**Background**

Machine shops that turn shafts and cylinder tubes still move the bars between conveyor, racks and machines with a hall crane and slings. This is slow and needs two people. They need an overhead gantry robot with four axes and a magnet head, which picks round steel bars from above, turns them and sets them down. We expect to build 12 a year, to order. It is a middle-priced machine: cost matters, but downtime costs the customer more.

**Goals**

- Payload 300 kg. Today's bars and tubes are round, 70 to 105 mm in diameter and up to 3 m long; what they leave is reserve for other tools.
- Magnet positions over at least 5.0 m x 3.6 m, at heights from 0.5 to 1.6 m above the floor.
- Any heading of the bar.
- Loaded speeds of at least 0.8 m/s along the bay, 1.2 m/s across it, 0.5 m/s vertically and 50 degrees/s in turning.
- Set-down within 1 mm at the magnet, once at rest.

**Constraints**

- Floor area 9 m x 7 m. The hall crane passes 5.8 m above the floor.
- At floor level, 5.5 m free between the posts along each side for conveyors, and 4.5 m free across. People must be able to walk in upright at one end.
- Stands on an existing 250 mm concrete slab; at most 6.5 t.
- Supply: 380 V three-phase, air at 6 bar.
- Two shifts a day, in dust and coolant mist.
- The load must stay up if power or air fails.
- Tools change on a robot tool face to ISO 9409-1.
- The maker is a builder of special machinery with a fabrication and machining shop. Foundries, moulders, gear cutters, heat treaters, printing bureaus, sheet-metal firms and catalogue suppliers are within reach.

# The design

**What has to move, and how hard**

I estimate the bridge at 1,450 kg, the carriage at 430 kg, the ram at 250 kg and the head at 160 kg. With the payload:

- Along the bay: 2,590 kg.
- Across: 1,140 kg, or 11.2 kN on the bridge.
- Vertically: 710 kg, or 7.0 kN.
- Worst runway: with the ram at its end of traverse, one runway carries 90% of the carriage load and half the bridge, 17.2 kN.
- Worst blow: an axis runs into its end stop at full speed with the motor pushing. I allow 12 kN per absorber.

**1. Four columns, with braces instead of middle posts**

Conveyors need open sides, so each runway stands on two columns. They are 8,000 mm apart, so that a 3 m bar can turn beside them. From a corner of the required 5.0 x 3.6 m, centred in the bay, the nearest brace bolt is 798 mm away across and 1,340 mm along, or 1,560 mm in all, and the bar turns within 1,501 mm. With columns 6,850 mm apart only 1.1 m would be left. A third column would halve the span but block the bay.

The runway is a 250 x 200 x 8 mm hollow section (I = 43.6 million mm4). Simply supported over 8,000 mm it would sag 20 mm under 17.2 kN. Knee braces cut the free span to about 6.4 m and the sag to 10 mm. A keel of 200 x 100 x 6 mm tube, welded underneath between the braces, raises I to 100 million mm4 and leaves 4.5 mm. All braces are short, to stay above the turning bar. The front tie sits high, with 2,070 mm below it, so people enter there.

Columns are 200 x 250 x 8 mm. If two of them take the carriage's 2.7 kN peak as free cantilevers 2.95 m high, they lean 1.3 mm. Levelling studs stand in anchored floor plates, since no hall floor is flat.

**2. Two girders, with the ram between them**

A single girder with the ram beside it would always carry at least 11.2 kN x 0.2 m = 2.2 kN m of twist. Two girders of 200 x 250 x 6 mm put the ram in the middle. Each sags 5.6 kN x 5,250³ / (48 E I) = 1.7 mm at mid-span, and only 0.4 mm of that comes from the payload.

**3. One motor keeps the bridge square**

Two motors, one per runway, would rely on software to stay level and could rack the bridge after a fault. I use one 5 kW motor and a 16:1 through-shaft gearbox at mid-span. Torque tubes of 114.3 x 5 mm lead to a pinion at each runway. At peak, with the carriage in the middle, 164 N m per side winds a tube by 0.04 mm at the pinion. A solid 40 mm shaft would wind twenty times as much. Disc couplings absorb misalignment.

**4. Ball blocks below, track rollers above**

The bridge runs on four size 35 ball blocks. The carriage runs on six blocks of three track rollers each, on hardened flat rails 90 x 20 mm. Eccentric collars set the rollers to 0.03 mm play. Ball rails would carry it too, but the rollers are sealed, run on plain faces that a felt can wipe, and can be reset as they wear. The side rollers are reached through holes in the carriage plate.

**5. A stiff ram, balanced by air**

A hoist would let the bar swing, so a rigid ram carries it: 200 x 200 x 6 mm tube, two size 30 rails and a rack. Four ball blocks sit in a guide on the carriage. Two cheeks and a back wall box the ram in and bridge the deck opening on two dowelled feet. While the bridge accelerates at 2.5 m/s² with the ram down, the lower blocks see about 8 kN each, against 38.7 kN rated.

An 80 mm cylinder with a 25 mm rod pulls 4,536 mm² x 0.6 MPa = 2.7 kN. A counterweight doing the same would add 277 kg to every horizontal move.

**6. Drives against their loads** (efficiency 0.92, peak 1.4 times rated)

- **Travel:** 4.6 kN rated, 6.4 kN peak; 6.4 kN / 2,590 kg = 2.5 m/s² before friction. Gearbox 328 N m of 400.
- **Traverse:** 3 kW, 7:1; 1.9 and 2.7 kN; 2.4 m/s². Reducer 86 N m of 250.
- **Lift:** 5 kW, 16:1; 7.4 and 10.3 kN. It needs 4.2 kN with air and 7.0 kN without. Reducer 328 N m of 380.
- **Turn:** 1 kW, 50:1, then 19 to 114 teeth; held to 500 N m rated and 700 peak. A load of 300 kg spread over 3 m has 225 kg m², so 500 N m accelerates it at 2.2 rad/s².

The lift brake holds 28 N m x 16 / 31.8 mm = 14 kN: twice the loaded ram without air.

**7. A magnet that needs no power to hold**

A plain electromagnet drops its bar in a power cut. An electro-permanent one needs current only to switch, and this one is rated for 400 kg on round stock. Two bevelled pole shoes form a V for bars of 64 to 120 mm. The magnet hangs on four shoulder screws and can rise 25 mm, so the ram doesn't press on the bar, and a sensor reports contact. A slip ring allows any heading. The tool face is ISO 9409-1-200-6-M16.

**8. End stops in two stages**

On the bridge and carriage, a leading sensor calls for creep speed, a trailing one is the final limit, and hydraulic absorbers follow. Rubber buffers end the lift.

**9. Fabrication for twelve a year**

- Beams, columns and ram: S355 hollow section, sawn and welded. Castings of this length would need patterns that twelve machines can't repay.
- Plates: mostly S355, laser cut. Joint faces that set an alignment are ground after welding, which takes 0.5 mm.
- Rail and rack seats: flat bar, welded on and then milled 5 mm down, which leaves a datum shoulder. This needs a long-bed mill, for rail seats 7.4 m long; whether the maker has one must be asked.
- Pinions: 16MnCr5, hobbed and case-hardened.
- Trays and mast: folded sheet.
- Bought: motors, reducers, rails, racks, bearings, absorbers, cylinder, chains, slip ring, magnet.

**10. Leads and hose**

Thirteen leads and one air hose rise from a column, cross to the bridge in one energy chain, and most go on to the carriage in a second. A slim chain leads to the ram. Wipers, sealed track rollers and timed grease pumps are there against dust and coolant mist.

**Assembly**

1. Weld, machine and paint the steelwork.
2. Anchor the floor plates, stand the columns, bolt in the ties.
3. Lay the runways, fit braces, rails and racks.
4. Lower the bridge onto its blocks; fit its flat rails and rack, then pinions, gearbox and torque tubes.
5. Fit roller blocks and carriage plate; set the rollers.
6. Lower the upper ram with its guide; fit lift drive, lower ram and cylinder.
7. Fit bearing, slip ring and ring gear from below, the turn drive from above, then the head.
8. Lay chains, cables and hose; test brakes and stop circuit.

**Service**

- A lock pin enters a slot in the ram, and a lockable valve vents the cylinder.
- Jack screws stay in place as stops, so a removed rack drive returns to its mesh.
- The head comes off on six M16 bolts, once the slip ring's set screw is slack and the leads of the magnet and its contact sensor are unplugged.

**Check against the brief**

- Payload 300 kg: met by drives, brake and magnet rating; the hold on thin-walled tubes and the proof load are to be tested.
- Bar diameter 70 to 105 mm: met, 64 to 120 mm.
- Bar length 3 m: met over the required area and heights. With the magnet at 1.6 m the bar's top is at 1,630 mm, and it passes below the rear tie at 1,800 mm. In the reserve of travel and height beyond, columns, braces and ties are still in the way of some headings, so the control must block those.
- Area 5.0 x 3.6 m: met, 5.8 x 4.1 m. Heights 0.5 to 1.6 m: met, 0.35 to 1.85 m at the shoes. These reach from end stop to end stop; the limit sensors act 25 to 50 mm before.
- Heading: met, 360 degrees with a 3 m bar over the required 5.0 x 3.6 m, with about 60 mm to spare at its corners if gripped at its middle.
- Speeds of 0.8, 1.2 and 0.5 m/s, and 50 degrees/s: met by gearing at 3,000 rpm: 1.0, 1.43 and 0.62 m/s, and 60 degrees/s.
- Set-down within 1 mm: to be tested. The rack drives are drawn with 0.3 mm backlash. The lowered, loaded ram bends by some millimetres while the bridge accelerates, so the control must wait for it to settle. The settling time is still to be worked out; if it is too long, the ram must be stiffened. Runway and girder sag, 4.5 and 1.7 mm, also exceeds 1 mm, so the control needs a correction by place and load.
- Floor area: met by the machine without its cabinet and fence, about 6.1 x 8.7 m of 7 x 9 m. That leaves 0.3 m along the bay and 0.9 m across, so the buyer must say where both may stand. A 3 m bar lying across sweeps 6.6 m over the required 3.6 m of traverse, but 7.1 m over the full 4.1 m, so the control must limit it there.
- Crane at 5.8 m: met. The slim chain's loop reaches about 5.2 m with the ram up; the fixed cylinder alone stands 4.85 m high.
- Free openings of 5.5 and 4.5 m: met, 7.4 m along and 4.98 m across, between floor plates. Walking in: met, 2,070 mm under the tie and 1,990 mm at its end plates.
- Slab: anchors go 170 mm deep; their pull-out is to be tested on site.
- Mass: estimated at 6.1 t of 6.5 t; to be weighed.
- Supply: met, 380 V three-phase at 40 A, and the cylinder's 2.7 kN is worked at 6 bar. Power or air failure: met by brake and magnet as worked above; to be tested.
- Dust and mist: to be tested. Two shifts: not shown; the life of rails, rollers, racks, reducers and welds has to be calculated.
- Tool face: met, six M16 on a 200 mm circle, 125 mm pilot, 12 mm dowel.
- Price level: not costed; quotes and shop hours must be totalled before release. Downtime: open until repair times and a spares list are drawn up.

design.py (build123d, millimetres) builds the pieces and their assembly, and ends with product, the parts list, where each made piece names the folder of its shop programs. Its other words: bodies: what moves as one, the first standing still; joins: how the copies of a body hold; joints: a tree, each at 0 in the pose drawn; stops: copies that meet at the end of a range; loops: pins that close a linkage; couples: gears, screws, belts and cables; cables: drawn only; order: each copy with the way it comes from, and how far; show: about six seconds of the product at work; stands: false if it is held, hung or bolted down; mounted: what a wall, door or bench holds; carries: the load of its use; yearly: how many are made in a year; spec: the ratings, loads, sizes and flows of such a product; drives: what moves each axis; tools: tool points with their payload; tolerances: datums, sizes and fits that matter, by piece. Part 1 of 5:

FILE: design.py
"""Overhead gantry robot: bridge travel, carriage traverse, ram lift and flange turn, with a magnet head for round bars."""

import math
from collections import defaultdict

from build123d import *


X, Y, Z = Vector(1, 0, 0), Vector(0, 1, 0), Vector(0, 0, 1)
BOTH = (-1, 1)
UP = (Align.CENTER, Align.CENTER, Align.MIN)


def grid(dx, dy, x=0, y=0):
    """The four corners of a hole pattern."""
    return [(x + i * dx / 2, y + j * dy / 2) for i in BOTH for j in BOTH]


def ring(d, count, start=0, x=0):
    """The holes of a bolt circle."""
    turns = [math.radians(start + 360 * k / count) for k in range(count)]
    return [(x + d / 2 * math.cos(a), d / 2 * math.sin(a)) for a in turns]


def row(count, pitch, middle=0):
    """Evenly spaced stations about a middle."""
    return [middle + pitch * (k - (count - 1) / 2) for k in range(count)]


TRAVEL = (-4900, 900)
TRAVERSE = (-35, 4065)
LIFT = (-530, 970)
HEAD_ANGLE = 8
TURN = (-180 - HEAD_ANGLE, 180 - HEAD_ANGLE)
PAYLOAD = 300  # kg
# Bridge and carriage have two end sensors each. The leading one runs onto a long flag a braking distance ahead, and from there the axis must be
# on its way down to creep speed, or is stopped; the trailing one is the final limit. Both stay on the flag through the absorber's stroke.
FINAL_LIMIT, FLAG_TAIL = 25, 15
TRAVEL_BRAKING, TRAVERSE_BRAKING = 260, 520  # between the sensors; loaded, the axes stop from full speed in 230 and 490

# ---- Threads: pitch and clearance hole
PITCH = {3: 0.5, 4: 0.7, 5: 0.8, 6: 1, 8: 1.25, 10: 1.5, 12: 1.75, 14: 2, 16: 2, 20: 2.5}
CLEAR = {3: 3.2, 4: 4.5, 5: 5.5, 6: 6.6, 8: 9, 10: 11, 12: 13.5, 14: 16, 16: 17.5, 20: 22}
WIDE_CLEAR = {10: 12.5, 12: 14.5, 16: 18.5}  # where jack screws shift a drive
SINK_RADIUS = 1.12  # of a countersunk head, in thread diameters (ISO 10642)
DOWEL, DOWEL_PRESS, DOWEL_SLIP = (8, 30), 7.97, 8.03  # and its two reamed holes
SEAT_STOCK = 0.5  # ground off the joint faces of plates after welding
PAD_STOCK = 5  # milled off the seats of rails and racks after welding; what stays beside a seat is its datum shoulder
JACK, JACK_SCREWS, JACK_GAP = (56, 25, 20), [(x, 0) for x in row(2, 36)], 15  # a block whose screw pushes a pinion into mesh
FIT, WIDE_FIT = 0.03, 0.16  # comes off each shaft and spigot; off those in wide milled bores

# ---- Columns, braces and ties. Tubes are (width, depth, wall); plates are (length, width, thickness)
SPAN = 5400
REAR_Y = 2000  # so far apart, the columns are clear of a 3 m bar that turns anywhere in the required area
FRONT_Y = -6000
MID_Y = (REAR_Y + FRONT_Y) / 2
RUNWAY_Z = 2400
COLUMN = (200, 250, 8)
FLOOR_PLATE = (420, 620, 20)
ANCHORS = grid(300, 560)
FOOT = (400, 500, 25)
FOOT_Z = 70
STUDS = grid(320, 420)
STUD_LENGTH = 130
FOOT_GUSSET = (90, 300, 12)
FOOT_GUSSET_Y = 80
FOOT_TAB, LEVELLING = (120, 55, 12), 10  # a column can be lowered by so much
CAP = (400, 500, 20)
CAP_BOLTS = [(x, y) for x in row(2, 330) for y in row(3, 200)]
COLUMN_LENGTH = RUNWAY_Z - 2 * CAP[2] - FOOT_Z - FOOT[2]
JOINT_PAD = (220, 340, 15)
JOINT_PLATE = (220, 340, 12)
JOINT_BOLTS = grid(184, 280)
JOINT = JOINT_PAD[2] + JOINT_PLATE[2]
BRACE = (140, 140, 5)
BRACE_LEG = 650  # short, to stay above the turning bar
TIE = (180, 180, 5)
TIE_LENGTH = SPAN - COLUMN[0] - 2 * JOINT
REAR_TIE_Z = 1890
FRONT_TIE_Z = 2160  # above head height

# ---- Racks and pinions: module 3, helical, 10 mm from tooth to tooth
MODULE = 3
TOOTH = 10
HELIX = math.degrees(math.acos(MODULE * math.pi / TOOTH))
BACKLASH = 0.15
RACK_SIZE, RACK_BACK, RACK_HOLE, RACK_SINK, RACK_PITCH = 29, 26, 17, 9, 125  # back and holes lie so far behind the pitch line
PINION_TEETH, TRAVEL_TEETH, FELT_TEETH = 20, 32, 18
PINION_FACE, FELT_FACE = 32, 24
BIG_SEAT = dict(d=32, hub=48, length=58, key=(10, 8, 45), way=5, washer=(41, 8), screw=10, parts=("Key", "End washer", "Countersunk screw M10x25"))  # DIN 6885 key, end washer
SMALL_SEAT = dict(d=22, hub=40, length=49, key=(6, 6, 32), way=3.5, washer=(30, 6), screw=6, parts=("Small key", "Small end washer", "Countersunk screw M6x16"))
SPLINE_SEAT = dict(BIG_SEAT, d=26, key=None, spline=(6, 32, 6))  # ISO 14, 6 x 26 x 32: count, outside diameter, width
END_THREAD = 2.2  # diameters deep
PINION_R, TRAVEL_R, FELT_R = (teeth * TOOTH / math.tau for teeth in (PINION_TEETH, TRAVEL_TEETH, FELT_TEETH))

# ---- Profile rails and their blocks (ISO 12090)
RAIL_35 = dict(w=34, h=29, waist=25, top=48, gap=7.5, wide=100, body=70, flange=18, long=112, steel=80, holes=grid(62, 82), thread=10, deep=18, screw="Cap screw M8x30")
RAIL_30 = dict(w=28, h=26, waist=20.5, top=45, gap=6, wide=60, body=60, flange=10, long=97, steel=70, holes=grid(40, 40), thread=8, deep=10, screw="Cap screw M8x25")
RAIL_PITCH, RAIL_SINK = 80, 12

# ---- Runways. Across them, sizes count inward from the tube's middle
RUNWAY = (250, 200, 8)
RUNWAY_HALF = 4325  # two lengths butt-welded, as the saw takes 6 m
KEEL, KEEL_LENGTH = (200, 100, 6), 5900  # stiffens a runway from below, between its braces
RUNWAY_TOP = RUNWAY_Z + RUNWAY[1]
END_CAP, CAP_LAND = 8, 4
RAIL_PAD, PAD_LENGTHS = (150, 25, 1840), 4  # a long pad is welded on in lengths, and milled in line
RAIL_PAD_X = 110
TRAVEL_RAIL_X, TRAVEL_RAIL_LENGTH = 75, 3600
TRAVEL_RAIL_Z = RUNWAY_TOP + RAIL_PAD[1]
TRAVEL_RACK_LENGTH, TRAVEL_RACK_Y = 6500, -1550
RACK_PAD, RACK_SHOULDER = (90, 20, TRAVEL_RACK_LENGTH / PAD_LENGTHS), 8
TRAVEL_RACK_X = SPAN / 2 - RUNWAY[0] / 2 - RACK_PAD[1] - RACK_SIZE / 2
TRAVEL_PITCH_Z = RUNWAY_TOP - RACK_SHOULDER - RACK_BACK

# ---- End stops. An absorber takes its loaded axis at full speed with the drive still pushing: 12 kN each, 0.6 g on the bridge, 0.8 g on the carriage
ABSORBER = dict(d=64, flange=(90, 90, 16), holes=grid(70, 70), nose=31, rod=22, piston=40, button=(60, 35))
TRAVEL_ABSORBER, TRAVERSE_ABSORBER = (100, 160), (150, 234)  # stroke, and length behind the flange
STOP, STOP_HOLE, STOP_PAD = (100, 130, 25), 76, (200, 110, 10)
BIG_BUFFER, TOP_BUFFER, LOW_BUFFER = (80, 80, 12), (63, 90, 10), (50, 90, 10)  # on the ram: diameter, height, stud
BUFFER_STUD = 18
TRAVEL_FLAG = (20, 30, TRAVEL_BRAKING + FINAL_LIMIT + TRAVEL_ABSORBER[0] + FLAG_TAIL)
TRAVERSE_FLAG, TRAVERSE_FLAG_Y = (TRAVERSE_BRAKING + FINAL_LIMIT + TRAVERSE_ABSORBER[0] + FLAG_TAIL, 140, 12), 318
FLAG_WINDOW, FLAG_WINDOWS = (300, 80), row(2, 336)

# ---- Bridge
TRUCK, BUMPER = (190, 1080, 25 - SEAT_STOCK), (80, 20, 40)
BUFFER_REACH = (TRAVEL[1] - TRAVEL[0] + TRUCK[1]) / 2  # from a runway's middle
TRUCK_X = SPAN / 2 - TRAVEL_RAIL_X
TRUCK_Z = TRAVEL_RAIL_Z + RAIL_35["top"]
TRUCK_BLOCK_Y = 470
TRUCK_SCREWS = [(across, side * TRUCK_BLOCK_Y + along) for side in BOTH for along, across in RAIL_35["holes"]]
TRUCK_SENSORS, TRUCK_LUG = [(100, y) for y in row(2, TRAVEL_BRAKING)], (120, 310)
TRUCK_GUSSET = (110, 90, 12)
GIRDER = (200, 250, 6)
GIRDER_LENGTH, GIRDER_Y = 5380, 300
GIRDER_Z = TRUCK_Z + TRUCK[2]
GIRDER_TOP = GIRDER_Z + GIRDER[1]
GIRDER_FACE = GIRDER_Y + GIRDER[0] / 2
GIRDER_HOLE, GIRDER_HOLES, GIRDER_HOLE_Z = 10, row(41, 125), 22  # a row along the lower edges, for cable clips
CROSS_TUBE, CROSS_TUBE_X = (120, 200, 6), 2615
CROSS_TUBE_LENGTH = 2 * GIRDER_Y - GIRDER[0]
FLAT_RAIL, FLAT_RAIL_PITCH = (2670, 90, 20), 222.5  # the rollers stay on it through the absorbers' stroke
RISER, RISER_Y, RISER_LENGTHS = (45, 60, 1780), 358, 3
FLAT_RAIL_EDGE = 430
FLAT_RAIL_HOLES, FLAT_RAIL_SINK = row(12, FLAT_RAIL_PITCH), 11
FLAT_RAIL_Z = GIRDER_TOP + RISER[1]
TRAVERSE_RACK_LENGTH, TRAVERSE_RACK_X, TRAVERSE_PITCH_Y = 5000, 120, 220
TRAVERSE_PAD = (50, 20, TRAVERSE_RACK_LENGTH / PAD_LENGTHS)
PAD_SETBACK = 30  # from a rack's pitch line to the middle of its pad
STOP_Y = -270

# ---- Guard rail and rating plate behind the bridge
POST = (40, 40, 3)
POSTS, VENT = row(9, 535), 4
POST_Y, OUTRIGGER_Z = 700, 2905
OUTRIGGER_PAD = (90, 56, 6)  # spreads the load over the girder's wall
OUTRIGGER_LENGTH = POST_Y - GIRDER_FACE - OUTRIGGER_PAD[2]
GUARD_RAIL, GUARD_LENGTH, GUARD_Z = (60, 60, 3), 4400, 3430
SIGN, SIGN_AT = (260, 150, 2), (-240, 3430)
SIGN_SCREWS = [(x, 30) for x in row(2, 200)]

# ---- Travel drive: one gearbox at mid-span, a torque tube to each runway
SHAFT_Y = 600
SHAFT_Z = TRAVEL_PITCH_Z - TRAVEL_R
MOUNT_PAD, MOUNT_PLATE, CHEEK = 20 - SEAT_STOCK, 20 - SEAT_STOCK, 15
MOUNT_Y = GIRDER_FACE + MOUNT_PAD + MOUNT_PLATE
MOUNT_Z, MOUNT_HEIGHT = GIRDER_Z + GIRDER[1] / 2, 230  # a pad reaches both corners of the girder, whose flanges take its moment
HANGER_X, HANGER_WIDTH, HANGER_LOW = 2345, 110, 2355
HANGER_CHEEK_X = 50
HANGER_SCREWS, HANGER_HOLES = grid(32, 170), grid(45, 45, 0, 2430 - MOUNT_Z)
HANGER_HEAD = (236, 40)  # its ears stand on two jack screws
HANGER_JACKS = [(x, MOUNT_HEIGHT / 2 - HANGER_HEAD[1] - JACK_GAP - JACK[1] / 2) for x in row(2, 176)]
CRADLE_WIDTH, CRADLE_LOW = 250, 2315
CRADLE_CHEEK_X = 118
CRADLE_SCREWS = grid(140, 170)
CRADLE_WINDOW, CRADLE_NOTCH = (135, 180, 2505), (100, 136, 0, MOUNT_HEIGHT / 2)  # the notch clears the middle outrigger
CHEEK_REACH, CHEEK_DROP = 90, 130  # behind and below the shaft
UCF = dict(side=130, flange=16, hub=100, high=36, bore=40, rim=51.8, top=51.2, grub=8, holes=grid(102, 102))  # UCF208
GEARBOX, GEARBOX_SHAFT, GEARBOX_INPUT = 160, 380, 220
CROWN_WHEEL, CROWN_PINION_END = (120, 10.2, 40), 24  # diameter, from, to
GEARBOX_SCREWS = grid(120, 120)
SHELF = (2 * (CRADLE_CHEEK_X - CHEEK), 170, 20)
PINION_SHOULDER_X, PINION_SHAFT = 2495, 318
FLANGE_D, FLANGE_T = 170, 15 - SEAT_STOCK
COUPLING = dict(hub=85, grip=55, web=12, gap=15, length=85, bolts=ring(130, 6))  # its discs flex half a degree, and its clamp hub phases the pinion
FLANGE_SCREWS, FLANGE_BORE = ring(144, 6, 30), 60
FLANGE_DOWELS, DOWEL_GRIP = ring(144, 2, 15), 5  # they centre a tube, which drops out once they are pulled, and leaves the hubs as set
TORQUE_TUBE, TUBE_STUB, WELD_BEVEL = (114.3, 5), 180, 3
TUBE_END = COUPLING["length"] - COUPLING["grip"] + FLANGE_T + TUBE_STUB  # from a shaft's end to the seam
TUBE_LENGTH = PINION_SHOULDER_X - PINION_SHAFT - GEARBOX_SHAFT / 2 - 2 * TUBE_END
TRAVEL_FELT_Y = SHAFT_Y - 105
LONG_AXLE = TRAVEL_RACK_X - HANGER_X - HANGER_CHEEK_X

# ---- Servo motors and reducers (IEC 60072 flanges)
SERVO_5KW = dict(side=130, length=270, pilot=110, holes=ring(145, 4, 45), screw=8, screws="Cap screw M8x30", shaft=(28, 55), flange=14)
SERVO_3KW = dict(SERVO_5KW, length=230)
SERVO_1KW = dict(side=80, length=190, pilot=70, holes=ring(90, 4, 45), screw=5, screws="Cap screw M5x20", shaft=(19, 35), flange=10)
PLUG_LENGTH = 65
REDUCER_D, REDUCER_PILOT, REDUCER_SHOULDER, TURN_SHOULDER = 120, 110, 40, 50
REDUCER_SCREWS = ring(145, 4, 45)
TRAVERSE_REDUCER, LIFT_REDUCER, TURN_REDUCER = 140, 170, 230  # lengths
TRAVEL_RATIO, TRAVERSE_RATIO, LIFT_RATIO, TURN_RATIO = 16, 7, 16, 50
MESH_REACH = REDUCER_SHOULDER + BIG_SEAT["length"] - PINION_FACE / 2  # from a reducer's flange to the middle of the teeth
DRIVE_PLATE_T, FELT_OFFSET = 20, 90
SHORT_AXLE = MESH_REACH - DRIVE_PLATE_T
TRAVERSE_FELT, LIFT_FELT = (-FELT_OFFSET, PINION_R - FELT_R), (PINION_R - FELT_R, -FELT_OFFSET)

# ---- Sensor bracket at mid-span
BACKING, BACKING_TOP = (180, 200, 12), 2790
BACKING_NOTCH = (100, 50)
SLIDER_T, SLIDER_WAIST, SLIDER_LOW = 8, 130, 2510
SLIDER_SCREWS = grid(134, 70, 0, 2705)
SENSOR_FOOT, SENSOR_FOOT_X, SENSOR_FOOT_Y = (255, 100, 8), 55, 12
PART_SENSOR, PART_SENSOR_Z = (56, 110, 44), 2670
PART_SENSOR_SCREWS = [(0, y) for y in row(2, 90)]

# ---- Carriage. From here on, x and y count from the ram's axis
RAM_X = -2075
CARRIAGE, CARRIAGE_X, CARRIAGE_Z = (960, 970, 25 - 2 * SEAT_STOCK), 60, 3121
DECK = CARRIAGE_Z + CARRIAGE[2]
RAM_WINDOW, ARM_WINDOW = (362, 390), (220, 28, 165, 0)
ROLLER = dict(d=52, wide=24, stud=20, long=40, thread=21, collar=(24, 18), throw=1)  # KRE52, drawn in the middle of its setting range
ROLLER_PLAY = 0.03  # as set by the eccentrics
ROLLER_BLOCK, BLOCK_STATIONS = (145, 170, 50), row(3, 400, CARRIAGE_X)
BLOCK_Z = FLAT_RAIL_Z + FLAT_RAIL[2] / 2
BLOCK_TOP = CARRIAGE_Z - BLOCK_Z
BLOCK_Y = FLAT_RAIL_EDGE + ROLLER["d"] / 2 + ROLLER_PLAY - ROLLER_BLOCK[2] / 2
BLOCK_NOTCH, NOTCH_R = (10, ROLLER["wide"] / 2 + 1), 11
MAIN_ROLLERS = [(42, side * ((FLAT_RAIL[2] + ROLLER["d"]) / 2 + ROLLER_PLAY)) for side in BOTH]
SIDE_ROLLER_X = -25
NUT_WELL, STUD_WALL = 44, 24
OILER, OILER_REACH, OILER_SCREWS = (70, 80, 20), 30, [(20, y) for y in row(2, 22)]
BLOCK_SCREWS, BLOCK_THREAD = (-60, 12, 60), 24
CARRIAGE_SCREWS = [(x - side * dx, side * (BLOCK_Y + ROLLER_BLOCK[2] / 2)) for side in BOTH for x in BLOCK_STATIONS for dx in BLOCK_SCREWS]
SIDE_ROLLER_WELLS = [(x - side * SIDE_ROLLER_X, side * (BLOCK_Y + ROLLER_BLOCK[2] / 2)) for side in BOTH for x in BLOCK_STATIONS]
STRIKER = (160, 60, 120)
STRIKER_SCREWS = [(x, 0) for x in row(3, 55)]  # in line with the blow: 12 kN adds 7 kN to the first, and their grip holds 30 kN
TRAVERSE_SENSORS = [(x, TRAVERSE_FLAG_Y) for x in row(2, TRAVERSE_BRAKING, 40)]
TRAVERSE_DRIVE = (430, TRAVERSE_PITCH_Y - PINION_R)
DRIVE_WINDOW = 144
DRIVE_PLATE, DRIVE_PLATE_X = (200, 232, DRIVE_PLATE_T), -12
DRIVE_SPACER = (30, 9, 55)  # tube: diameter, wall, length
DRIVE_SCREWS = grid(90, 200)
CARRIAGE_BOX, CARRIAGE_PUMP = (-325, 285), (420, 385)

# ---- Ram
RAM = (200, 200, 6)
RAM_FACE = RAM[0] / 2
RAM_LOW, RAM_SPLIT, RAM_TOP = 1345, 2005, 3970
RAM_FLANGE = (220, 312, 20 - SEAT_STOCK)
RAM_FLANGE_LUG = (50, 60)
RAM_FLANGE_WINDOW = (160, 160)
RAM_FLANGE_SCREWS = [(x, y) for x in (-88, -42, 42, 88) for y in row(2, 270)]
RAM_FLANGE_DOWELS = [(-65, -135), (65, 135)]
UPPER_FROM = RAM_SPLIT + RAM_FLANGE[2]
UPPER_LENGTH, LOWER_LENGTH = RAM_TOP - UPPER_FROM, RAM_SPLIT - RAM_FLANGE[2] - RAM_LOW
RAM_SLOT, RAM_SLOTS = (135, 48), row(7, 255, 3050)
HAND_HOLE, HAND_HOLE_Z = (90, 60), 1415
OUTLET_D, OUTLET_Z, CONDUIT = 40, 1815, 25
RAM_BOX_Z, REAR_OUTLET_Z = 1660, 1890
RAM_GUSSET, RAM_GUSSET_X = (70, 90, 10), 52
LIFT_RAIL_X, LIFT_RAIL_LENGTH, LIFT_RAIL_Z = 68, 1940, 2998
LIFT_PAD, LIFT_RACK_PAD = (40, 15, LIFT_RAIL_LENGTH), (50, 15, 1700)
LIFT_RACK_LENGTH, LIFT_RACK_Z = 1720, 3115
LIFT_RACK_X = -RAM_FACE - LIFT_RACK_PAD[1] - RACK_SIZE / 2
RAM_CAP, RAM_CAP_Y = (210, 356, 25), -73
EYE_BOLTS = [(-65, 65), (65, -75)]
CAP_WINDOW = (40, 90, 65, 0)
LOW_BUFFER_Y, BIG_BUFFER_Y = -130, 146
RAM_FLAG, RAM_FLAG_Y, LIFT_SENSOR = (52, 40, 10), 78, (132, 3210)
RAM_FLAG_TAIL = (16, 110)  # keeps the sensor covered to the end of the buffers' stroke
LIFT_OVERRUN = 50  # from where a flag trips the sensor to the buffer; the ram brakes in 35
LIFT_RESERVE = 50  # the piston's room past either end of the range; the buffers stop the ram from full speed within 40
RAM_FLAGS = [LIFT_SENSOR[1] - limit + math.copysign(LIFT_OVERRUN - RAM_FLAG[1] / 2, limit) for limit in LIFT]
CHAIN_POST, POST_GUSSET = (120, 135, 10), (65, 125, 10)

# ---- Ram guide and lift drive. Plate, two cheeks and a back wall box the ram in, and bridge the window on two feet
GUIDE_Y = -RAM_FACE - LIFT_PAD[1] - RAIL_30["top"]
GUIDE_WIDTH, GUIDE_T, GUIDE_LOW, GUIDE_TOP = 206, 25 - SEAT_STOCK, 2578, 3385
GUIDE_FACE = GUIDE_Y - GUIDE_T
LEDGE, LEDGE_Z = (GUIDE_WIDTH, 72, 15), RAM_TOP - TOP_BUFFER[1] + LIFT[0]  # the top buffers land on it
TOP_BUFFERS = [(x, GUIDE_FACE - 35) for x in row(2, 2 * LIFT_RAIL_X)]
GUIDE_BLOCKS = grid(2 * LIFT_RAIL_X, 250, 0, LIFT_RAIL_Z + sum(LIFT) / 2)  # they stay on the rails for 46 past either end
GUIDE_SCREWS = [(x + dx, z + dz) for x, z in GUIDE_BLOCKS for dz, dx in RAIL_30["holes"]]
GUIDE_LUG, GUIDE_SINK = (48, 130), (15, 8.5)
GUIDE_INSIDE, GUIDE_WINGS = 328, (-135, 80)  # between the cheeks; from and to, above the deck
GUIDE_WINDOW = (120, 240, 0, 2870)
HATCH, HATCH_Z, HATCH_WINDOW = (184, 120, 2), 2650, (150, 70)
HATCH_SCREWS = grid(166, 100)
GUIDE_FOOT = (366, 150, 20 - SEAT_STOCK)
GUIDE_FEET = {1: GUIDE_FACE - GUIDE_FOOT[1] / 2, -1: 315}  # the rear one is the front one turned round
GUIDE_FOOT_SCREWS, GUIDE_DOWEL = grid(270, 90) + [(x, -45) for x in row(2, 70)], (-135, 0)
GUIDE_CHEEK_T = 15
GUIDE_CHEEK = [(-325, GUIDE_FOOT[2]), (GUIDE_FACE, GUIDE_FOOT[2]), (GUIDE_FACE, GUIDE_WINGS[0]), (-150, GUIDE_WINGS[0]), (-25, 0), (25, 0), (90, -55), (140, -55), (205, GUIDE_FOOT[2]),
               (380, GUIDE_FOOT[2]), (380, 40), (200, 110), (GUIDE_FACE, 110), (-325, 45)]  # (y, height above the deck); it arches over the balance arm
GUIDE_BACK, GUIDE_BACK_Y, GUIDE_BACK_SCREWS = (GUIDE_INSIDE, 155, 20), 106, (-30, 32, 92)
REAR_ANVIL = (90, 80, 25)
GUIDE_BACK_Z = UPPER_FROM + BIG_BUFFER[1] + LIFT[1] + REAR_ANVIL[2]
LOCK = dict(flange=(76, 56, 12), barrel=(40, 70), pin=20, hole=20.5, stroke=25, switch=60, holes=grid(56, 36), z=3265)  # for service, its pin goes into a slot of the ram
DIVIDER, DIVIDER_Z, DIVIDER_SCREWS, DIVIDER_OUTLETS = (70, 40, 24), 3153, [(x, 0) for x in row(2, 44)], row(2, 10)  # greases the four blocks
GREASE_NOTCH = (11, 20)
GUIDE_RIB, GUIDE_RIB_TOP = (135, LEDGE_Z - LEDGE[2] - DECK - GUIDE_FOOT[2], 15), 62
ANVIL = (60, 50, 30)
LIFT_DRIVE = (LIFT_RACK_X - MESH_REACH, -PINION_R, 3385)
LIFT_BASE = (210, 300, 20 - SEAT_STOCK)
LIFT_BASE_X = LIFT_DRIVE[0] - 78
LIFT_BASE_SCREWS = grid(140, 260)
DECK_JACKS = [(x, y - JACK_GAP - JACK[1] / 2) for x, y in [(TRAVERSE_DRIVE[0], TRAVERSE_DRIVE[1] - REDUCER_D / 2),
                                                           *[(x, LIFT_DRIVE[1] - LIFT_BASE[1] / 2) for x in row(2, 130, LIFT_BASE_X)]]]
UPRIGHT = (220, 465, DRIVE_PLATE_T)
LIFT_GUSSET, LIFT_GUSSET_Y = (175, 430, 12), 95

# ---- Balancing cylinder (ISO 15552, bore 80) and chain mast
CYLINDER_AT = (238, 145)
STROKE = LIFT[1] - LIFT[0] + 2 * LIFT_RESERVE
CYLINDER = dict(bore=80, side=94, cap=43, length=STROKE + 128, collar=45, nose=34, rod=25, out=46, holes=grid(72, 72), deep=17)
CYLINDER_TOP = CARRIAGE_Z + CYLINDER["length"]
ELBOW = (67, 60)  # the hose's place behind the axis and above the nose
CYLINDER_FLANGE, CYLINDER_FLANGE_SCREWS = (110, 190, 15), grid(76, 150)
CYLINDER_WINDOWS = [(150, 104, -23, 0), (34, 80, 0, 45)]  # in the carriage plate, about the cylinder
ROD_Z = CARRIAGE_Z - CYLINDER["out"] - LIFT_RESERVE - LIFT[1]
ROD_HOLE, ROD_WASHER = 26, (37, 21, 3)  # the rod finds its place in the hole
ROD_THREAD, ROD_NUT, ROD_PLAY = 60, 18, 0.5  # the nut is locked with end play, so that the arm can tilt and shift without bending the rod
CONE_SEAT = dict(d=50, hole=23.2, high=8, mouth=31, angle=120)  # DIN 6319 G
BALL_WASHER = dict(d=36, hole=21, high=6.3, r=27, stack=11.65)  # DIN 6319 C, and its height together with the seat
ARM_PAD, ARM_Z = (150, 100, 20), 2085
ARM_PLATE, ARM_LOW = (150, 165, 15), 1970
ARM_SCREWS = grid(100, 52, 0, 7)
ARM_X = RAM_FACE + ARM_PAD[2] + ARM_PLATE[2]
ARM_WEB, ARM_WEB_T = [(0, 1975), (130, 2035), (130, 2120), (0, 2105)], 15
ARM_SHELF = (140, 172, 15)
ARM_SHELF_Z = ROD_Z - ROD_PLAY - ROD_WASHER[2] - ARM_SHELF[2]
MAST, MAST_X, MAST_TOP = (55, 150, 3), 250, 4590
MAST_BASE, MAST_BASE_X = (180, 180, 8), 275
MAST_Z = DECK + MAST_BASE[2]
MAST_SCREWS = grid(112, 60)
MAST_WINDOW, MAST_WINDOW_Z = (90, 70), 3260
MAST_RIB, MAST_RIB_T, MAST_RIB_Y = [(0, MAST_Z), (108, MAST_Z), (48, 3730), (48, MAST_TOP - 10), (0, MAST_TOP - 10)], 4, 60
MAST_RIB_HOLES = [(28, z - MAST_Z) for z in (4440, 4490)]
STAY_WIDTH, STAY_T, STAY_BACK, STAY_LOW = 100, 3, 53, 4460
STAY_SCREWS = [(218, 4490), (218, 4560)]

# ---- Rotary flange
HOUSING_D, HOUSING_T = 380, 25
HOUSING_Z = RAM_LOW - HOUSING_T
HOUSING_BORE = 100
DRIVE_LUG_R, LEFT_LUG = 92, (267, 110)
BEARING = dict(bore=160, d=295, high=35, race=227.5, inner=ring(184, 12), outer=ring(270, 12), sink=11)
BEARING_SEAT, BEARING_RELIEF = 3, (244, 5)
BEARING_SEAT_D = BEARING["d"] + 0.2  # the bearing is bought, so its seat has the play
BEARING_Z = HOUSING_Z + BEARING_SEAT - BEARING["high"]
RING_TEETH, TURN_TEETH = 114, 19
TURN_X = MODULE * (RING_TEETH + TURN_TEETH) / 2 - 0.3  # as set by the eccentric bush, for a backlash of 0.08
BUSH = dict(d=92, long=14, collar=(160, 10), throw=1, slot=10, swing=20, tommy=(5, 8))
TURN_PILOT, TURN_FLANGE = 80, (150, 13)
TURN_SCREWS = ring(128, 6, 30)
SKIRT, SKIRT_GAP = (178, 66, 4), 17  # inside radius, height, thickness; half the opening in degrees
HOOD_R, HOOD_LEG, FINGER_GAP = 56, 25, 4
RING_FACE, RING_BOSS, RING_SPIGOT = 33, (212, 5), 4
RING_Z = BEARING_Z - RING_BOSS[1] - RING_FACE
RING_CLAMPS = ring(270, 6)  # it is screwed down by these for milling
HOME_R, HOME_MARK = 157, (8, 5.3)  # the sensor sees the head of a bolt
LUBRICATOR_X = -171
NIPPLE_R, NIPPLE_ANGLE = 130, 165
SLIP_RING = dict(d=72, high=40, flange=(135, 4), holes=ring(118, 4, 45), sleeve=155, plugs=[(26, 0, -16), (15, -14, 16), (15, 14, 16)], plug=30)
SLIP_RING_Z, NECK_GRUB = HOUSING_Z + BEARING_RELIEF[1], 40
TURNTABLE = (390, 25)
TOOL_FACE_Z = RING_Z - TURNTABLE[1]
TOOL_PILOT, TOOL_SCREWS, TOOL_DOWEL = 125, ring(200, 6, 15), ring(200, 1, 45)  # ISO 9409-1-200-6-M16
TOOL_PIN, TOOL_PIN_PRESS, TOOL_PIN_SLIP = (12, 30), 11.97, 12.03  # that standard's dowel, and its two reamed holes
NECK_D, NECK_BORE, NECK_FLANGE, NECK_PILOT, NECK_SPIGOT = 110, 40, (235, 15), 30, (60, 6)
NECK_PLAY = 0.4
NECK_SCREWS = ring(85, 6)

# ---- Magnet head
HEAD_TOP, HEAD_LOW = 1148, 922
HEAD_ROOF = (220, 536, 15)
HEAD_END_T, HEAD_NOTCH = 12, (44, 14)
HEAD_SHELF, HEAD_SHELF_Z = (200, HEAD_ROOF[1], 15), 1025
HEAD_SHELF_WINDOW = (80, 360)
END_SCREWS = row(2, 136)
HEAD_SPACER = (25, 7, HEAD_TOP - HEAD_ROOF[2] - HEAD_SHELF_Z - HEAD_SHELF[2])
HEAD_SPACERS = grid(130, 460)
MAGNET, FLOAT = (190, 400, 80), 25  # it hangs on four shoulder screws, and can rise and tilt on a bar
MAGNET_Z = HEAD_SHELF_Z - FLOAT - MAGNET[2]
SHOULDER_SCREW = dict(d=16, hole=16.4, head=(24, 10), thread=(12, 18))  # ISO 7379
MAGNET_PLUGS, MAGNET_PLUG_Y, MAGNET_PLUG_Z = [(26, 16), (15, -16)], (-135, -85), 140  # diameter and x of the power and signal plugs
SENSOR_TAB, SENSOR_TAB_HOLE, SENSOR_TAB_Y = (40, 44, 6), 3, 96  # its sensor sees a shoulder screw's head once the magnet has risen 15
MAGNET_SCREWS = grid(130, 280)
SHOE, SHOE_X, SHOE_BEVEL = (530, 75, 40), 60, 20
SHOE_SCREWS, SHOE_SINK = [(x, -8) for x in row(3, 160)], 16
POLE_SCREWS = [(side * (SHOE_X - across), along) for side in BOTH for along, across in SHOE_SCREWS]

# ---- Energy chains and their trays
WIDE_CHAIN = dict(pitch=100, high=54, wide=175, wall=6, bar=30, radius=145, screws=row(2, 110))
SLIM_CHAIN = dict(pitch=56, high=40, wide=110, wall=4, bar=14, radius=85, screws=row(2, 70))
CHAIN_PROUD, CHAIN_FLOOR = 0.5, 5  # an end link's floor stands proud of the links
TRAY, TRAY_T = (1180, 220, 100), 2
TRAY_ARM, TRAY_ARM_LENGTH = (70, 40, 5), 310
TRAY_REACH = TRAY_ARM_LENGTH - TRAY[1] / 2
TRAY_TAB = (80, 125, 6)
TAB_SCREWS = grid(44, 40, 0, 45)
TRAY_ANCHOR, TRAY_DRAIN = 310, (60, 14)  # the first is from a tray's middle to the chain's screws
BRIDGE_TRAYS, RUNWAY_TRAYS = 4, 6
CHAIN_HEIGHT = 2 * WIDE_CHAIN["radius"] + WIDE_CHAIN["high"] + 2 * CHAIN_PROUD
BRIDGE_TRAY_Z = DECK - CHAIN_HEIGHT - TRAY_T
BRIDGE_TRAY_Y = -GIRDER_FACE - TRAY_REACH
RUNWAY_TRAY_Z = 2500
RUNWAY_TRAY_X = SPAN / 2 + RUNWAY[0] / 2 + TRAY_REACH
TOW_ARM_Y, TOW_ARM_LENGTH = -325, 420
TOW_PLATE, TOW_AT = (240, 330, 8), (-260, -535)
TOW_X = -175
TOW_SCREWS = [(x, -400) for x in row(2, 190, TOW_AT[0])]
LIFT_CHAIN_FIXED, LIFT_CHAIN_TOWED = 4312, 4092
CHAIN_POST_X = MAST_X - MAST[2] - 2 * SLIM_CHAIN["radius"] - SLIM_CHAIN["high"] - 2 * CHAIN_PROUD

# ---- Electrics and lubrication
BOX, BOX_WALL, BOX_LID = (200, 120, 64), 4, 6
BOX_SCREWS, LID_SCREWS = [(x, 0) for x in row(2, 172)], grid(184, 104)
BOARD, BOARD_Z = (130, 84, 1.6), 12
BOARD_SCREWS, TERMINAL_X = grid(80, 72), 58
GLANDS, TRUNK, GLAND_Z = [(-1, -20), (-1, 20), (1, -28), (1, 0), (1, 28)], 4, 30
PUMP, PUMP_SCREWS = (100, 110, 50), [(x, 0) for x in row(2, 84)]
PUMP_X, PUMP_Z = 2635, 2865
PUMP_OUTLETS = row(3, 25)
SENSOR_LENGTH, SENSOR_PLUG, SENSOR_GAP = 72, 30, 2
TRAVEL_SWITCH_Z = TRAVEL_RAIL_Z + TRAVEL_FLAG[1] + SENSOR_GAP
TRAVERSE_SWITCH_Z = GIRDER_TOP + TRAVERSE_FLAG[1] + SENSOR_GAP
LIFT_SWITCH_Y = RAM_FLAG_Y + RAM_FLAG[2] + SENSOR_GAP
HOME_SWITCH_Z = RING_Z + RING_FACE + HOME_MARK[1] + SENSOR_GAP
INLET_BOX, INLET_Z = (240, 300, 110), 900
INLET_SCREWS = grid(130, 390)
INLET_SOCKETS = [(x, z) for x in row(6, 37) for z in row(2, 44, 55)]
COMB, COMB_Z = (170, 24, 70), (1450, 1850)
COMB_SCREWS = [(x, 0) for x in row(2, 154)]
LOOM_STANDOFF = 55
STOP_BUTTON_Z, REGULATOR_Z = 1350, 900
REGULATOR, SHUT_OFF = (60, 60, 64), (40, 50, 60)
AIR_OUTLET_X = -REGULATOR[0] / 2 - SHUT_OFF[0]
REGULATOR_SCREWS = [(x, 0) for x in row(2, 130, -SHUT_OFF[0] / 2)]
EARTH_LUG = 20  # from its screw to the end of its barrel
COLUMN_EARTH, TRUCK_EARTHS, CARRIAGE_EARTHS, RAM_EARTH = (-30, 950), [(-75, 430), (-75, 470)], [(310, -455), (470, 38)], (75, 86)
SIDE_SCREWS = [(x, 0) for x in row(2, 90)]
LOOM = {"travel power": 13, "travel encoder": 7, "bridge signals": 7, "lift power": 13, "lift encoder": 7, "turn power": 9, "turn encoder": 7, "magnet": 9,
        "ram signals": 7, "air": 19, "carriage signals": 7, "traverse power": 12, "traverse encoder": 7, "earth": 5}  # diameters, in their order across the chains
LOOM_GAP = 1.2
SOCKET = dict(zip([name for name in LOOM if name not in ("air", "earth")], INLET_SOCKETS))
LANE = {name: sum(d + LOOM_GAP for d in list(LOOM.values())[:k]) + (LOOM[name] + LOOM_GAP - sum(LOOM.values()) - LOOM_GAP * len(LOOM)) / 2 for k, name in enumerate(LOOM)}


# ================================================================ Features that many pieces share


def at(x=0, y=0, z=0, up=Z, along=None):
    """A place whose z points up and whose x points along."""
    return Plane((x, y, z), along or (Y if abs(up.X) > 0.9 else X), up).location


def slab(length, width, height, x=0, y=0, z=0, mode=Mode.ADD):
    with Locations((x, y, z)):
        Box(length, width, height, align=UP, mode=mode)


def disc(d, low, high, x=0, y=0, mode=Mode.ADD):
    with Locations((x, y, low)):
        Cylinder(d / 2, high - low, align=UP, mode=mode)


def drill(d, spots, face=Location(), depth=None):
    """Holes at spots on a face, right through unless a depth is given."""
    with Locations(*[face * Pos(*spot) for spot in spots]):
        Hole(d / 2, depth)


def counterbore(d, head, sink, spots, face):
    with Locations(*[face * Pos(*spot) for spot in spots]):
        CounterBoreHole(d / 2, head / 2, sink)


def blind_tap(d, spots, face, depth):
    """A thread of that depth, and its core hole three pitches deeper."""
    drill(d, spots, face, depth)
    drill(round(d - PITCH[d], 1), spots, face, depth + 3 * PITCH[d])


def window(length, width, x=0, y=0, corner=12):
    with Locations((x, y)):
        RectangleRounded(length, width, corner, mode=Mode.SUBTRACT)


def upright(width, low, high, x=0):
    with Locations((x, (low + high) / 2)):
        Rectangle(width, high - low)


def tube_section(width, depth, wall):
    with BuildSketch() as section:
        RectangleRounded(width, depth, 2 * wall)
        RectangleRounded(width - 2 * wall, depth - 2 * wall, wall, mode=Mode.SUBTRACT)
    return section.sketch


def box_tube(section, length, start=0, end=0):
    """A hollow section along z. Its ends are mitred by so many degrees about y."""
    with BuildPart() as tube:
        extrude(Pos(0, 0, -section[0]) * tube_section(*section), length + 2 * section[0])
        split(bisect_by=Plane((0, 0, 0), z_dir=Z.rotate(Axis.Y, -start)), keep=Keep.TOP)
        split(bisect_by=Plane((0, 0, length), z_dir=Z.rotate(Axis.Y, -end)), keep=Keep.BOTTOM)
    return tube.part


def round_tube(d, wall, length):
    with BuildPart() as tube:
        disc(d, 0, length)
        Hole(d / 2 - wall)
    return tube.part


def channel(section, length):
    """A channel along z, with its back on y = 0."""
    width, depth, wall = section
    with BuildPart() as bar:
        slab(width, depth, length, y=depth / 2)
        slab(width - 2 * wall, depth, length, y=depth / 2 + wall, mode=Mode.SUBTRACT)
    return bar.part


def folded_section(width, depth, t):
    """A sheet folded to a U on y = 0, with an inside radius of one thickness."""
    with BuildSketch() as section:
        with Locations((0, depth)):
            RectangleRounded(width, 2 * depth, 2 * t)
            RectangleRounded(width - 2 * t, 2 * depth - 2 * t, t, mode=Mode.SUBTRACT)
            Rectangle(width, depth, align=(Align.CENTER, Align.MIN), mode=Mode.SUBTRACT)
    return section.sketch


def gusset(base, height, t, land=12, top=12):
    """A triangular rib with blunt tips, whose corner is cut to clear the weld."""
    with BuildPart() as rib:
        with BuildSketch():
            Polygon((land, 0), (base, 0), (base, land), (top, height), (0, height), (0, land), align=None)
        extrude(amount=t)
    return rib.part


def drilled_plate(size, *patterns, corner=6):
    """A rectangular plate with round corners and patterns of (diameter, spots)."""
    with BuildPart() as plate:
        with BuildSketch():
            RectangleRounded(*size[:2], corner)
        extrude(amount=size[2])
        for d, spots in patterns:
            drill(d, spots)
    return plate.part


def shifted(spots, x, y):
    return [(x + dx, y + dy) for dx, dy in spots]


def gear_section(teeth, helix=0, backlash=BACKLASH):
    """Involute teeth of 20 degrees, one of them on +x."""
    slant = math.cos(math.radians(helix))
    pitch_r, pressure = MODULE * teeth / 2 / slant, math.atan(math.tan(math.radians(20)) / slant)
    base, tip, root = pitch_r * math.cos(pressure), pitch_r + MODULE, pitch_r - 1.25 * MODULE

    def point(r, side, tooth):
        roll = math.acos(min(base / r, 1))
        half = math.pi / 2 / teeth - backlash / 2 / pitch_r + math.tan(pressure) - pressure - math.tan(roll) + roll
        angle = math.tau * tooth / teeth + side * half
        return r * math.cos(angle), r * math.sin(angle)

    radii = [max(base, root) + (tip - max(base, root)) * share for share in (0, 0.15, 0.4, 0.7, 1)]
    with BuildLine(mode=Mode.PRIVATE) as tooth:
        for side in BOTH:
            Spline(*[point(r, side, 0) for r in radii])
            if base > root:
                Line(point(root, side, 0), point(base, side, 0))
        ThreePointArc(point(tip, -1, 0), point(tip, 0, 0), point(tip, 1, 0))
        Line(point(root, 1, 0), point(root, -1, 1))
    return Face(Wire([edge.rotate(Axis.Z, 360 * k / teeth) for k in range(teeth) for edge in tooth.wire().order_edges()]))


def helical_teeth(teeth, low, high, backlash=BACKLASH):
    """Left-handed teeth, one of them on +x halfway up."""
    twist = -360 * (high - low) * math.tan(math.radians(HELIX)) / (teeth * TOOTH)
    face = Pos(0, 0, low) * Rot(0, 0, -twist / 2) * gear_section(teeth, HELIX, backlash)
    return Solid.extrude_linear_with_rotation(face, (0, 0, low), (0, 0, high - low), twist)


def keyway_top(seat):
    return seat["d"] / 2 + seat["key"][1] - seat["way"] + 0.3


def seat_length(seat):
    """A shaft stops 1 short of its end washer."""
    return seat["length"] - seat["washer"][1] - 1


def keyed_bore(seat):
    """A hub's bore with lead-in and keyway or splines, and the recess for the end washer."""
    Hole(seat["d"] / 2)
    Cone(seat["d"] / 2 + 1, seat["d"] / 2, 1, align=UP, mode=Mode.SUBTRACT)
    disc(seat["washer"][0] + 1, seat["length"] - seat["washer"][1], seat["length"], mode=Mode.SUBTRACT)
    if seat["key"]:
        slab(keyway_top(seat), seat["key"][0], seat["length"], x=keyway_top(seat) / 2, mode=Mode.SUBTRACT)
    else:
        with BuildSketch() as splines:
            Polygon(*spline_outline(*seat["spline"]), align=None)
        extrude(splines.sketch, seat["length"], mode=Mode.SUBTRACT)


def spline_outline(count, d, width):
    """Straight-sided splines, whose flanks meet inside the core."""
    tooth = [Vector(d / 2, -width / 2), Vector(d / 2, width / 2), Vector(width / 2 / math.tan(math.pi / count), width / 2)]
    return [tuple(corner.rotate(Axis.Z, 360 * k / count))[:2] for k in range(count) for corner in tooth]


def shaft_end(seat):
    """A keyed or splined seat that stands on its shoulder, tapped for the end screw."""
    length = seat_length(seat)
    with BuildPart() as end:
        disc(seat["d"] - FIT, 0, length)
        chamfer(end.edges().sort_by(Axis.Z)[-1], 1)
        if seat["key"]:
            with BuildSketch(Plane(at(seat["d"] / 2 - seat["way"], 0, length / 2, X, Z))):
                SlotOverall(seat["key"][2], seat["key"][0])
            extrude(amount=seat["way"], mode=Mode.SUBTRACT)
        else:
            count, d, width = seat["spline"]
            with BuildSketch():
                Polygon(*spline_outline(count, d - 0.6, width - FIT), align=None)
            extrude(amount=length - 2)
        blind_tap(seat["screw"], [(0, 0)], at(z=length), END_THREAD * seat["screw"])
    return end.part


def seat_bar(size, shoulder):
    """A pad along z with its seat on +y. Beyond x = shoulder, the bar keeps its full thickness."""
    width, thick, length = size
    slab(width, thick, length)
    slab(width / 2 - shoulder, PAD_STOCK, length, (width / 2 + shoulder) / 2, (thick + PAD_STOCK) / 2)


def rail_pad(size, rail, x=0):
    with BuildPart() as pad:
        seat_bar(size, x + rail["w"] / 2)
        drill(8, [(x, z) for z in rail_holes(size[2], size[2] / 2)], SIDE)
    return pad.part


def rack_pad(size, pitch_line=-PAD_SETBACK):
    with BuildPart() as pad:
        seat_bar(size, pitch_line + RACK_BACK)
        drill(8, [(pitch_line + RACK_HOLE, z) for z in rack_holes(size[2], size[2] / 2)], SIDE)
    return pad.part


def jack_holes(blocks):
    return [spot for block in blocks for spot in shifted(JACK_SCREWS, *block)]


def under_feet(spots):
    """Where the holes of the guide's two feet lie on the deck."""
    return [(way * x, middle + way * y) for way, middle in GUIDE_FEET.items() for x, y in spots]


def rail_holes(length, middle=0):
    return row(length // RAIL_PITCH, RAIL_PITCH, middle)


def rack_holes(length, middle=0):
    return row(round(length / RACK_PITCH), RACK_PITCH, middle)


SIDE = at(up=-Y)  # a face of a bar that runs along z: spots are (x, z)
EDGE = at(up=X)  # the face next to it: spots are (y, z)


# ================================================================ Columns, braces, ties and runways


def make_floor_plate():
    return drilled_plate(FLOOR_PLATE, (CLEAR[20], ANCHORS), (20, STUDS), corner=15)


def make_foot_plate():
    return drilled_plate(FOOT, (CLEAR[20], STUDS), corner=15)


def make_foot_gusset():
    return gusset(*FOOT_GUSSET)


def make_foot_tab():
    return drilled_plate(FOOT_TAB)


def make_column():
    return box_tube(COLUMN, COLUMN_LENGTH)


def make_supply_column():  # carries the inlet box, stop button and air regulator
    low = FOOT_Z + FOOT[2]
    with BuildPart() as column:
        add(box_tube(COLUMN, COLUMN_LENGTH))
        front, outer = at(0, -COLUMN[1] / 2, -low, -Y), at(COLUMN[0] / 2, 0, -low, X)
        drill(6, shifted(INLET_SCREWS, 0, INLET_Z) + [spot for z in COMB_Z for spot in shifted(COMB_SCREWS, 0, z)], front, COLUMN[2])
        drill(6, shifted(SIDE_SCREWS, 0, STOP_BUTTON_Z) + shifted(REGULATOR_SCREWS, 0, REGULATOR_Z) + [COLUMN_EARTH], outer, COLUMN[2])
    return column.part


def make_cap_plate():
    return drilled_plate(CAP, (CLEAR[16], CAP_BOLTS), corner=15)


def make_seat_plate():
    return drilled_plate(CAP, (16, CAP_BOLTS), corner=15)


def make_joint_pad():
    return drilled_plate(JOINT_PAD, (12, JOINT_BOLTS))


def make_joint_plate():
    return drilled_plate(JOINT_PLATE, (CLEAR[12], JOINT_BOLTS + [(0, 0)]))  # the middle hole vents the tube


def make_brace():
    return box_tube(BRACE, BRACE_LEG * math.sqrt(2), -45, 45)


def make_tie():
    return box_tube(TIE, TIE_LENGTH)


def make_runway_tube():
    return box_tube(RUNWAY, RUNWAY_HALF)


def end_cap(section):
    """It leaves a land for the weld, and has a vent."""
    return drilled_plate((section[0] - 2 * CAP_LAND, section[1] - 2 * CAP_LAND, END_CAP), (9, [(0, 25 - section[1] / 2)]), corner=2 * section[2] - CAP_LAND)


def make_runway_cap():
    return end_cap(RUNWAY)


def make_keel():
    return box_tube(KEEL, KEEL_LENGTH)


def make_keel_cap():
    return end_cap(KEEL)


def make_rail_pad():
    return rail_pad(RAIL_PAD, RAIL_35, RAIL_PAD_X - TRAVEL_RAIL_X)


def make_travel_rack_pad():
    return rack_pad(RACK_PAD, RACK_PAD[0] / 2 - RACK_SHOULDER - RACK_BACK)


def make_stop_block():
    with BuildPart() as block:
        with BuildSketch():
            upright(STOP[0], -STOP_HOLE, STOP[1] - STOP_HOLE)
        extrude(amount=STOP[2])
        Hole(ABSORBER["d"] / 2 + 1)
        drill(10, ABSORBER["holes"])
    return block.part


def make_stop_pad():
    return drilled_plate(STOP_PAD)


def make_traverse_flag():
    with BuildPart() as flag:
        with BuildSketch():
            Rectangle(*TRAVERSE_FLAG[:2])
            for x in FLAG_WINDOWS:
                window(*FLAG_WINDOW, x)
        extrude(amount=TRAVERSE_FLAG[2])
    return flag.part


def make_jack_block():
    with BuildPart() as block:
        slab(*JACK)
        drill(CLEAR[8], JACK_SCREWS)
        drill(10, [(0, JACK[2] / 2)], SIDE)
    return block.part


def make_travel_flag():
    with BuildPart() as flag:
        slab(*TRAVEL_FLAG)
    return flag.part


def make_tray_arm():
    return channel(TRAY_ARM, TRAY_ARM_LENGTH)


def make_loom_arm():
    """It bears the loom between column and tray, and has a hole on either side for the ties."""
    with BuildPart() as arm:
        add(channel(TRAY_ARM, TRAY_ARM_LENGTH))
        drill(CLEAR[6], [(0, z) for z in row(2, 170, TRAY_REACH)], SIDE)
    return arm.part


def make_tray_tab():
    with BuildPart() as tab:
        with BuildSketch():
            with Locations((0, TRAY_TAB[1] / 2 - TRAY_ARM[1])):
                RectangleRounded(*TRAY_TAB[:2], 4)
        extrude(amount=TRAY_TAB[2])
        drill(5, TAB_SCREWS)
    return tab.part


def tray_wall_holes():
    return [(x - math.copysign(TRAY[0] / 2, x), z) for x, z in TAB_SCREWS]


def make_tray():
    with BuildPart() as tray:
        extrude(Plane.YZ * folded_section(*TRAY[1:], TRAY_T), TRAY[0] / 2, both=True)
        drill(CLEAR[5], tray_wall_holes(), at(y=-TRAY[1] / 2, up=-Y), TRAY_T)
        drill(CLEAR[6], [(TRAY_ANCHOR, y) for y in WIDE_CHAIN["screws"]])
        with BuildSketch():
            SlotOverall(*TRAY_DRAIN)
        extrude(amount=TRAY_T, mode=Mode.SUBTRACT)
    return tray.part


# ================================================================ Bridge


def make_truck_plate():
    with BuildPart() as plate:
        with BuildSketch():
            RectangleRounded(*TRUCK[:2], 15)
            RectangleRounded(*TRUCK_LUG, 15, align=(Align.MIN, Align.CENTER))
        extrude(amount=TRUCK[2])
        drill(CLEAR[10], TRUCK_SCREWS)
        drill(12, TRUCK_SENSORS)
        drill(6, TRUCK_EARTHS)
    return plate.part


def make_truck_bumper():
    with BuildPart() as bumper:
        slab(*BUMPER)
    return bumper.part


def make_truck_gusset():
    return gusset(*TRUCK_GUSSET)


def make_girder():
    with BuildPart() as girder:
        add(box_tube(GIRDER, GIRDER_LENGTH))
        height = PUMP_Z - GIRDER_Z - GIRDER[1] / 2
        drill(6, [(height, GIRDER_LENGTH / 2 + PUMP_X + x) for x, _ in PUMP_SCREWS], at(GIRDER[0] / 2, up=X), GIRDER[2])
        drill(GIRDER_HOLE, [(GIRDER_HOLE_Z - GIRDER[1] / 2, GIRDER_LENGTH / 2 + x) for x in GIRDER_HOLES], EDGE)
    return girder.part


def make_girder_cap():
    return end_cap(GIRDER)


def make_cross_tube():
    with BuildPart() as tube:
        add(box_tube(CROSS_TUBE, CROSS_TUBE_LENGTH))
        drill(5, [(0, CROSS_TUBE_LENGTH / 2 + x) for x, _ in BOX_SCREWS], at(y=CROSS_TUBE[1] / 2, up=-Y), CROSS_TUBE[2])
    return tube.part


def make_rail_riser():
    length = RISER[2]
    with BuildPart() as riser:
        seat_bar(RISER, RISER_Y - FLAT_RAIL_EDGE + FLAT_RAIL[1])
        blind_tap(10, [(z, 0) for z in row(round(length / FLAT_RAIL_PITCH), FLAT_RAIL_PITCH, length / 2)], at(y=RISER[1] / 2, up=Y, along=Z), 20)
    return riser.part


def make_traverse_rack_pad():
    return rack_pad(TRAVERSE_PAD)


def make_tow_arm():
    with BuildPart() as arm:
        add(channel(TRAY_ARM, TOW_ARM_LENGTH))
        drill(CLEAR[6], [(0, RUNWAY_TRAY_X - GIRDER_LENGTH / 2 - END_CAP + z) for z in WIDE_CHAIN["screws"]], SIDE)
    return arm.part

def make_outrigger_pad():
    return drilled_plate(OUTRIGGER_PAD)


def make_outrigger():
    with BuildPart() as outrigger:
        add(box_tube(POST, OUTRIGGER_LENGTH, end=45))
        drill(VENT, [(0, OUTRIGGER_LENGTH / 2)], at(POST[0] / 2, up=X), POST[2])
    return outrigger.part


def make_guard_post():
    return box_tube(POST, GUARD_Z - OUTRIGGER_Z, end=45)


def make_guard_rail():
    with BuildPart() as rail:
        add(box_tube(GUARD_RAIL, GUARD_LENGTH))
        drill(3, [(0, GUARD_LENGTH / 2 + SIGN_AT[0] + x) for x, _ in SIGN_SCREWS], at(-GUARD_RAIL[0] / 2, up=X), GUARD_RAIL[2])
    return rail.part


def make_rating_plate():
    return drilled_plate(SIGN, (CLEAR[3] + 0.4, SIGN_SCREWS))


def make_bracket_backing():
    with BuildPart() as plate:
        with BuildSketch():
            upright(BACKING[0], -BACKING[1], 0)
            window(BACKING_NOTCH[0], 2 * BACKING_NOTCH[1])
        extrude(amount=BACKING[2])
        drill(8, shifted(SLIDER_SCREWS, 0, -BACKING_TOP))
    return plate.part


def make_bracket_slider():
    with BuildPart() as plate:
        with BuildSketch():
            upright(BACKING[0], -BACKING[1], 0)
            upright(SLIDER_WAIST, SLIDER_LOW - BACKING_TOP, 0)
            window(BACKING_NOTCH[0], 2 * BACKING_NOTCH[1])
            for low, high in (SLIDER_SCREWS[:2], SLIDER_SCREWS[2:]):
                with Locations((low[0], (low[1] + high[1]) / 2 - BACKING_TOP)):
                    SlotCenterToCenter(high[1] - low[1] + 60, CLEAR[8], rotation=90, mode=Mode.SUBTRACT)
        extrude(amount=SLIDER_T)
        drill(5, shifted(PART_SENSOR_SCREWS, 0, PART_SENSOR_Z - BACKING_TOP))
    return plate.part


def make_bracket_foot():
    return drilled_plate(SENSOR_FOOT, (26, [(-SENSOR_FOOT_X, SENSOR_FOOT_Y)]))  # the beam looks down through the hole


# ================================================================ Travel drive


def make_hanger_pad():
    return drilled_plate((HANGER_HEAD[0], MOUNT_HEIGHT, MOUNT_PAD), (12, HANGER_SCREWS), (8, jack_holes(HANGER_JACKS)))


def make_cradle_pad():
    with BuildPart() as pad:
        with BuildSketch():
            RectangleRounded(CRADLE_WIDTH, MOUNT_HEIGHT, 6)
            window(*CRADLE_NOTCH)
        extrude(amount=MOUNT_PAD)
        drill(12, CRADLE_SCREWS)
    return pad.part


def make_hanger_plate():
    with BuildPart() as plate:
        with BuildSketch():
            upright(HANGER_WIDTH, HANGER_LOW - MOUNT_Z, MOUNT_HEIGHT / 2)
            upright(HANGER_HEAD[0], MOUNT_HEIGHT / 2 - HANGER_HEAD[1], MOUNT_HEIGHT / 2)
        extrude(amount=MOUNT_PLATE)
        drill(WIDE_CLEAR[12], HANGER_SCREWS)
        drill(CLEAR[8], HANGER_HOLES)
    return plate.part


def make_cradle_plate():
    with BuildPart() as plate:
        with BuildSketch():
            upright(CRADLE_WIDTH, CRADLE_LOW - MOUNT_Z, MOUNT_HEIGHT / 2)
            window(*CRADLE_WINDOW[:2], y=CRADLE_WINDOW[2] - MOUNT_Z)
            window(*CRADLE_NOTCH)
        extrude(amount=MOUNT_PLATE)
        drill(CLEAR[12], CRADLE_SCREWS)
    return plate.part


def cheek_outline():
    back, top = MOUNT_Y - SHAFT_Y, MOUNT_Z + MOUNT_HEIGHT / 2 - 10 - SHAFT_Z
    Polygon((back, -CHEEK_DROP), (CHEEK_REACH, -CHEEK_DROP), (CHEEK_REACH, CHEEK_REACH), (back + 25, top), (back, top), align=None)


def make_hanger_cheek():
    with BuildPart() as cheek:
        with BuildSketch():
            cheek_outline()
        extrude(amount=CHEEK)
        Hole(UCF["bore"] / 2 + 8)
        drill(14, UCF["holes"])
        drill(10, [(TRAVEL_FELT_Y - SHAFT_Y, TRAVEL_R - FELT_R)])
    return cheek.part


def make_cradle_cheek():
    with BuildPart() as cheek:
        with BuildSketch():
            cheek_outline()
            SlotCenterPoint((CHEEK_REACH, 0), (0, 0), UCF["bore"] + 16, mode=Mode.SUBTRACT)  # the gearbox slides in from behind
        extrude(amount=CHEEK)
    return cheek.part


def make_cradle_shelf():
    return drilled_plate(SHELF, (CLEAR[12], GEARBOX_SCREWS))


def make_torque_tube():
    return round_tube(*TORQUE_TUBE, TUBE_LENGTH)


def make_tube_stub():
    with BuildPart() as stub:
        add(round_tube(*TORQUE_TUBE, TUBE_STUB))
        chamfer(stub.edges().group_by(Axis.Z)[-1].sort_by(SortBy.RADIUS)[-1], WELD_BEVEL)
    return stub.part


def make_tube_flange():
    with BuildPart() as flange:
        disc(FLANGE_D, 0, FLANGE_T)
        Hole(FLANGE_BORE / 2)
        drill(CLEAR[10], FLANGE_SCREWS)
        drill(DOWEL_PRESS, FLANGE_DOWELS)
    return flange.part


def make_pinion_shaft():
    with BuildPart() as shaft:
        disc(UCF["bore"] - FIT, 0, PINION_SHAFT)
        chamfer(shaft.edges().filter_by(GeomType.CIRCLE), 0.5)
        with Locations(at(z=PINION_SHAFT)):
            add(shaft_end(BIG_SEAT))
    return shaft.part


def helical_pinion(teeth, seat):
    length = seat["length"]
    with BuildPart() as pinion:
        add(helical_teeth(teeth, length - PINION_FACE, length))
        disc(seat["hub"], 0, length - PINION_FACE)
        keyed_bore(seat)
    return pinion.part


def make_travel_pinion():
    return helical_pinion(TRAVEL_TEETH, BIG_SEAT)


def make_pinion():
    return helical_pinion(PINION_TEETH, SPLINE_SEAT)


def end_washer(seat):
    d, t = seat["washer"]
    with BuildPart() as washer:
        disc(d, 0, t)
        with Locations((0, 0, t)):
            CounterSinkHole(CLEAR[seat["screw"]] / 2, SINK_RADIUS * seat["screw"], counter_sink_angle=90)
    return washer.part


def make_end_washer():
    return end_washer(BIG_SEAT)


def make_small_end_washer():
    return end_washer(SMALL_SEAT)
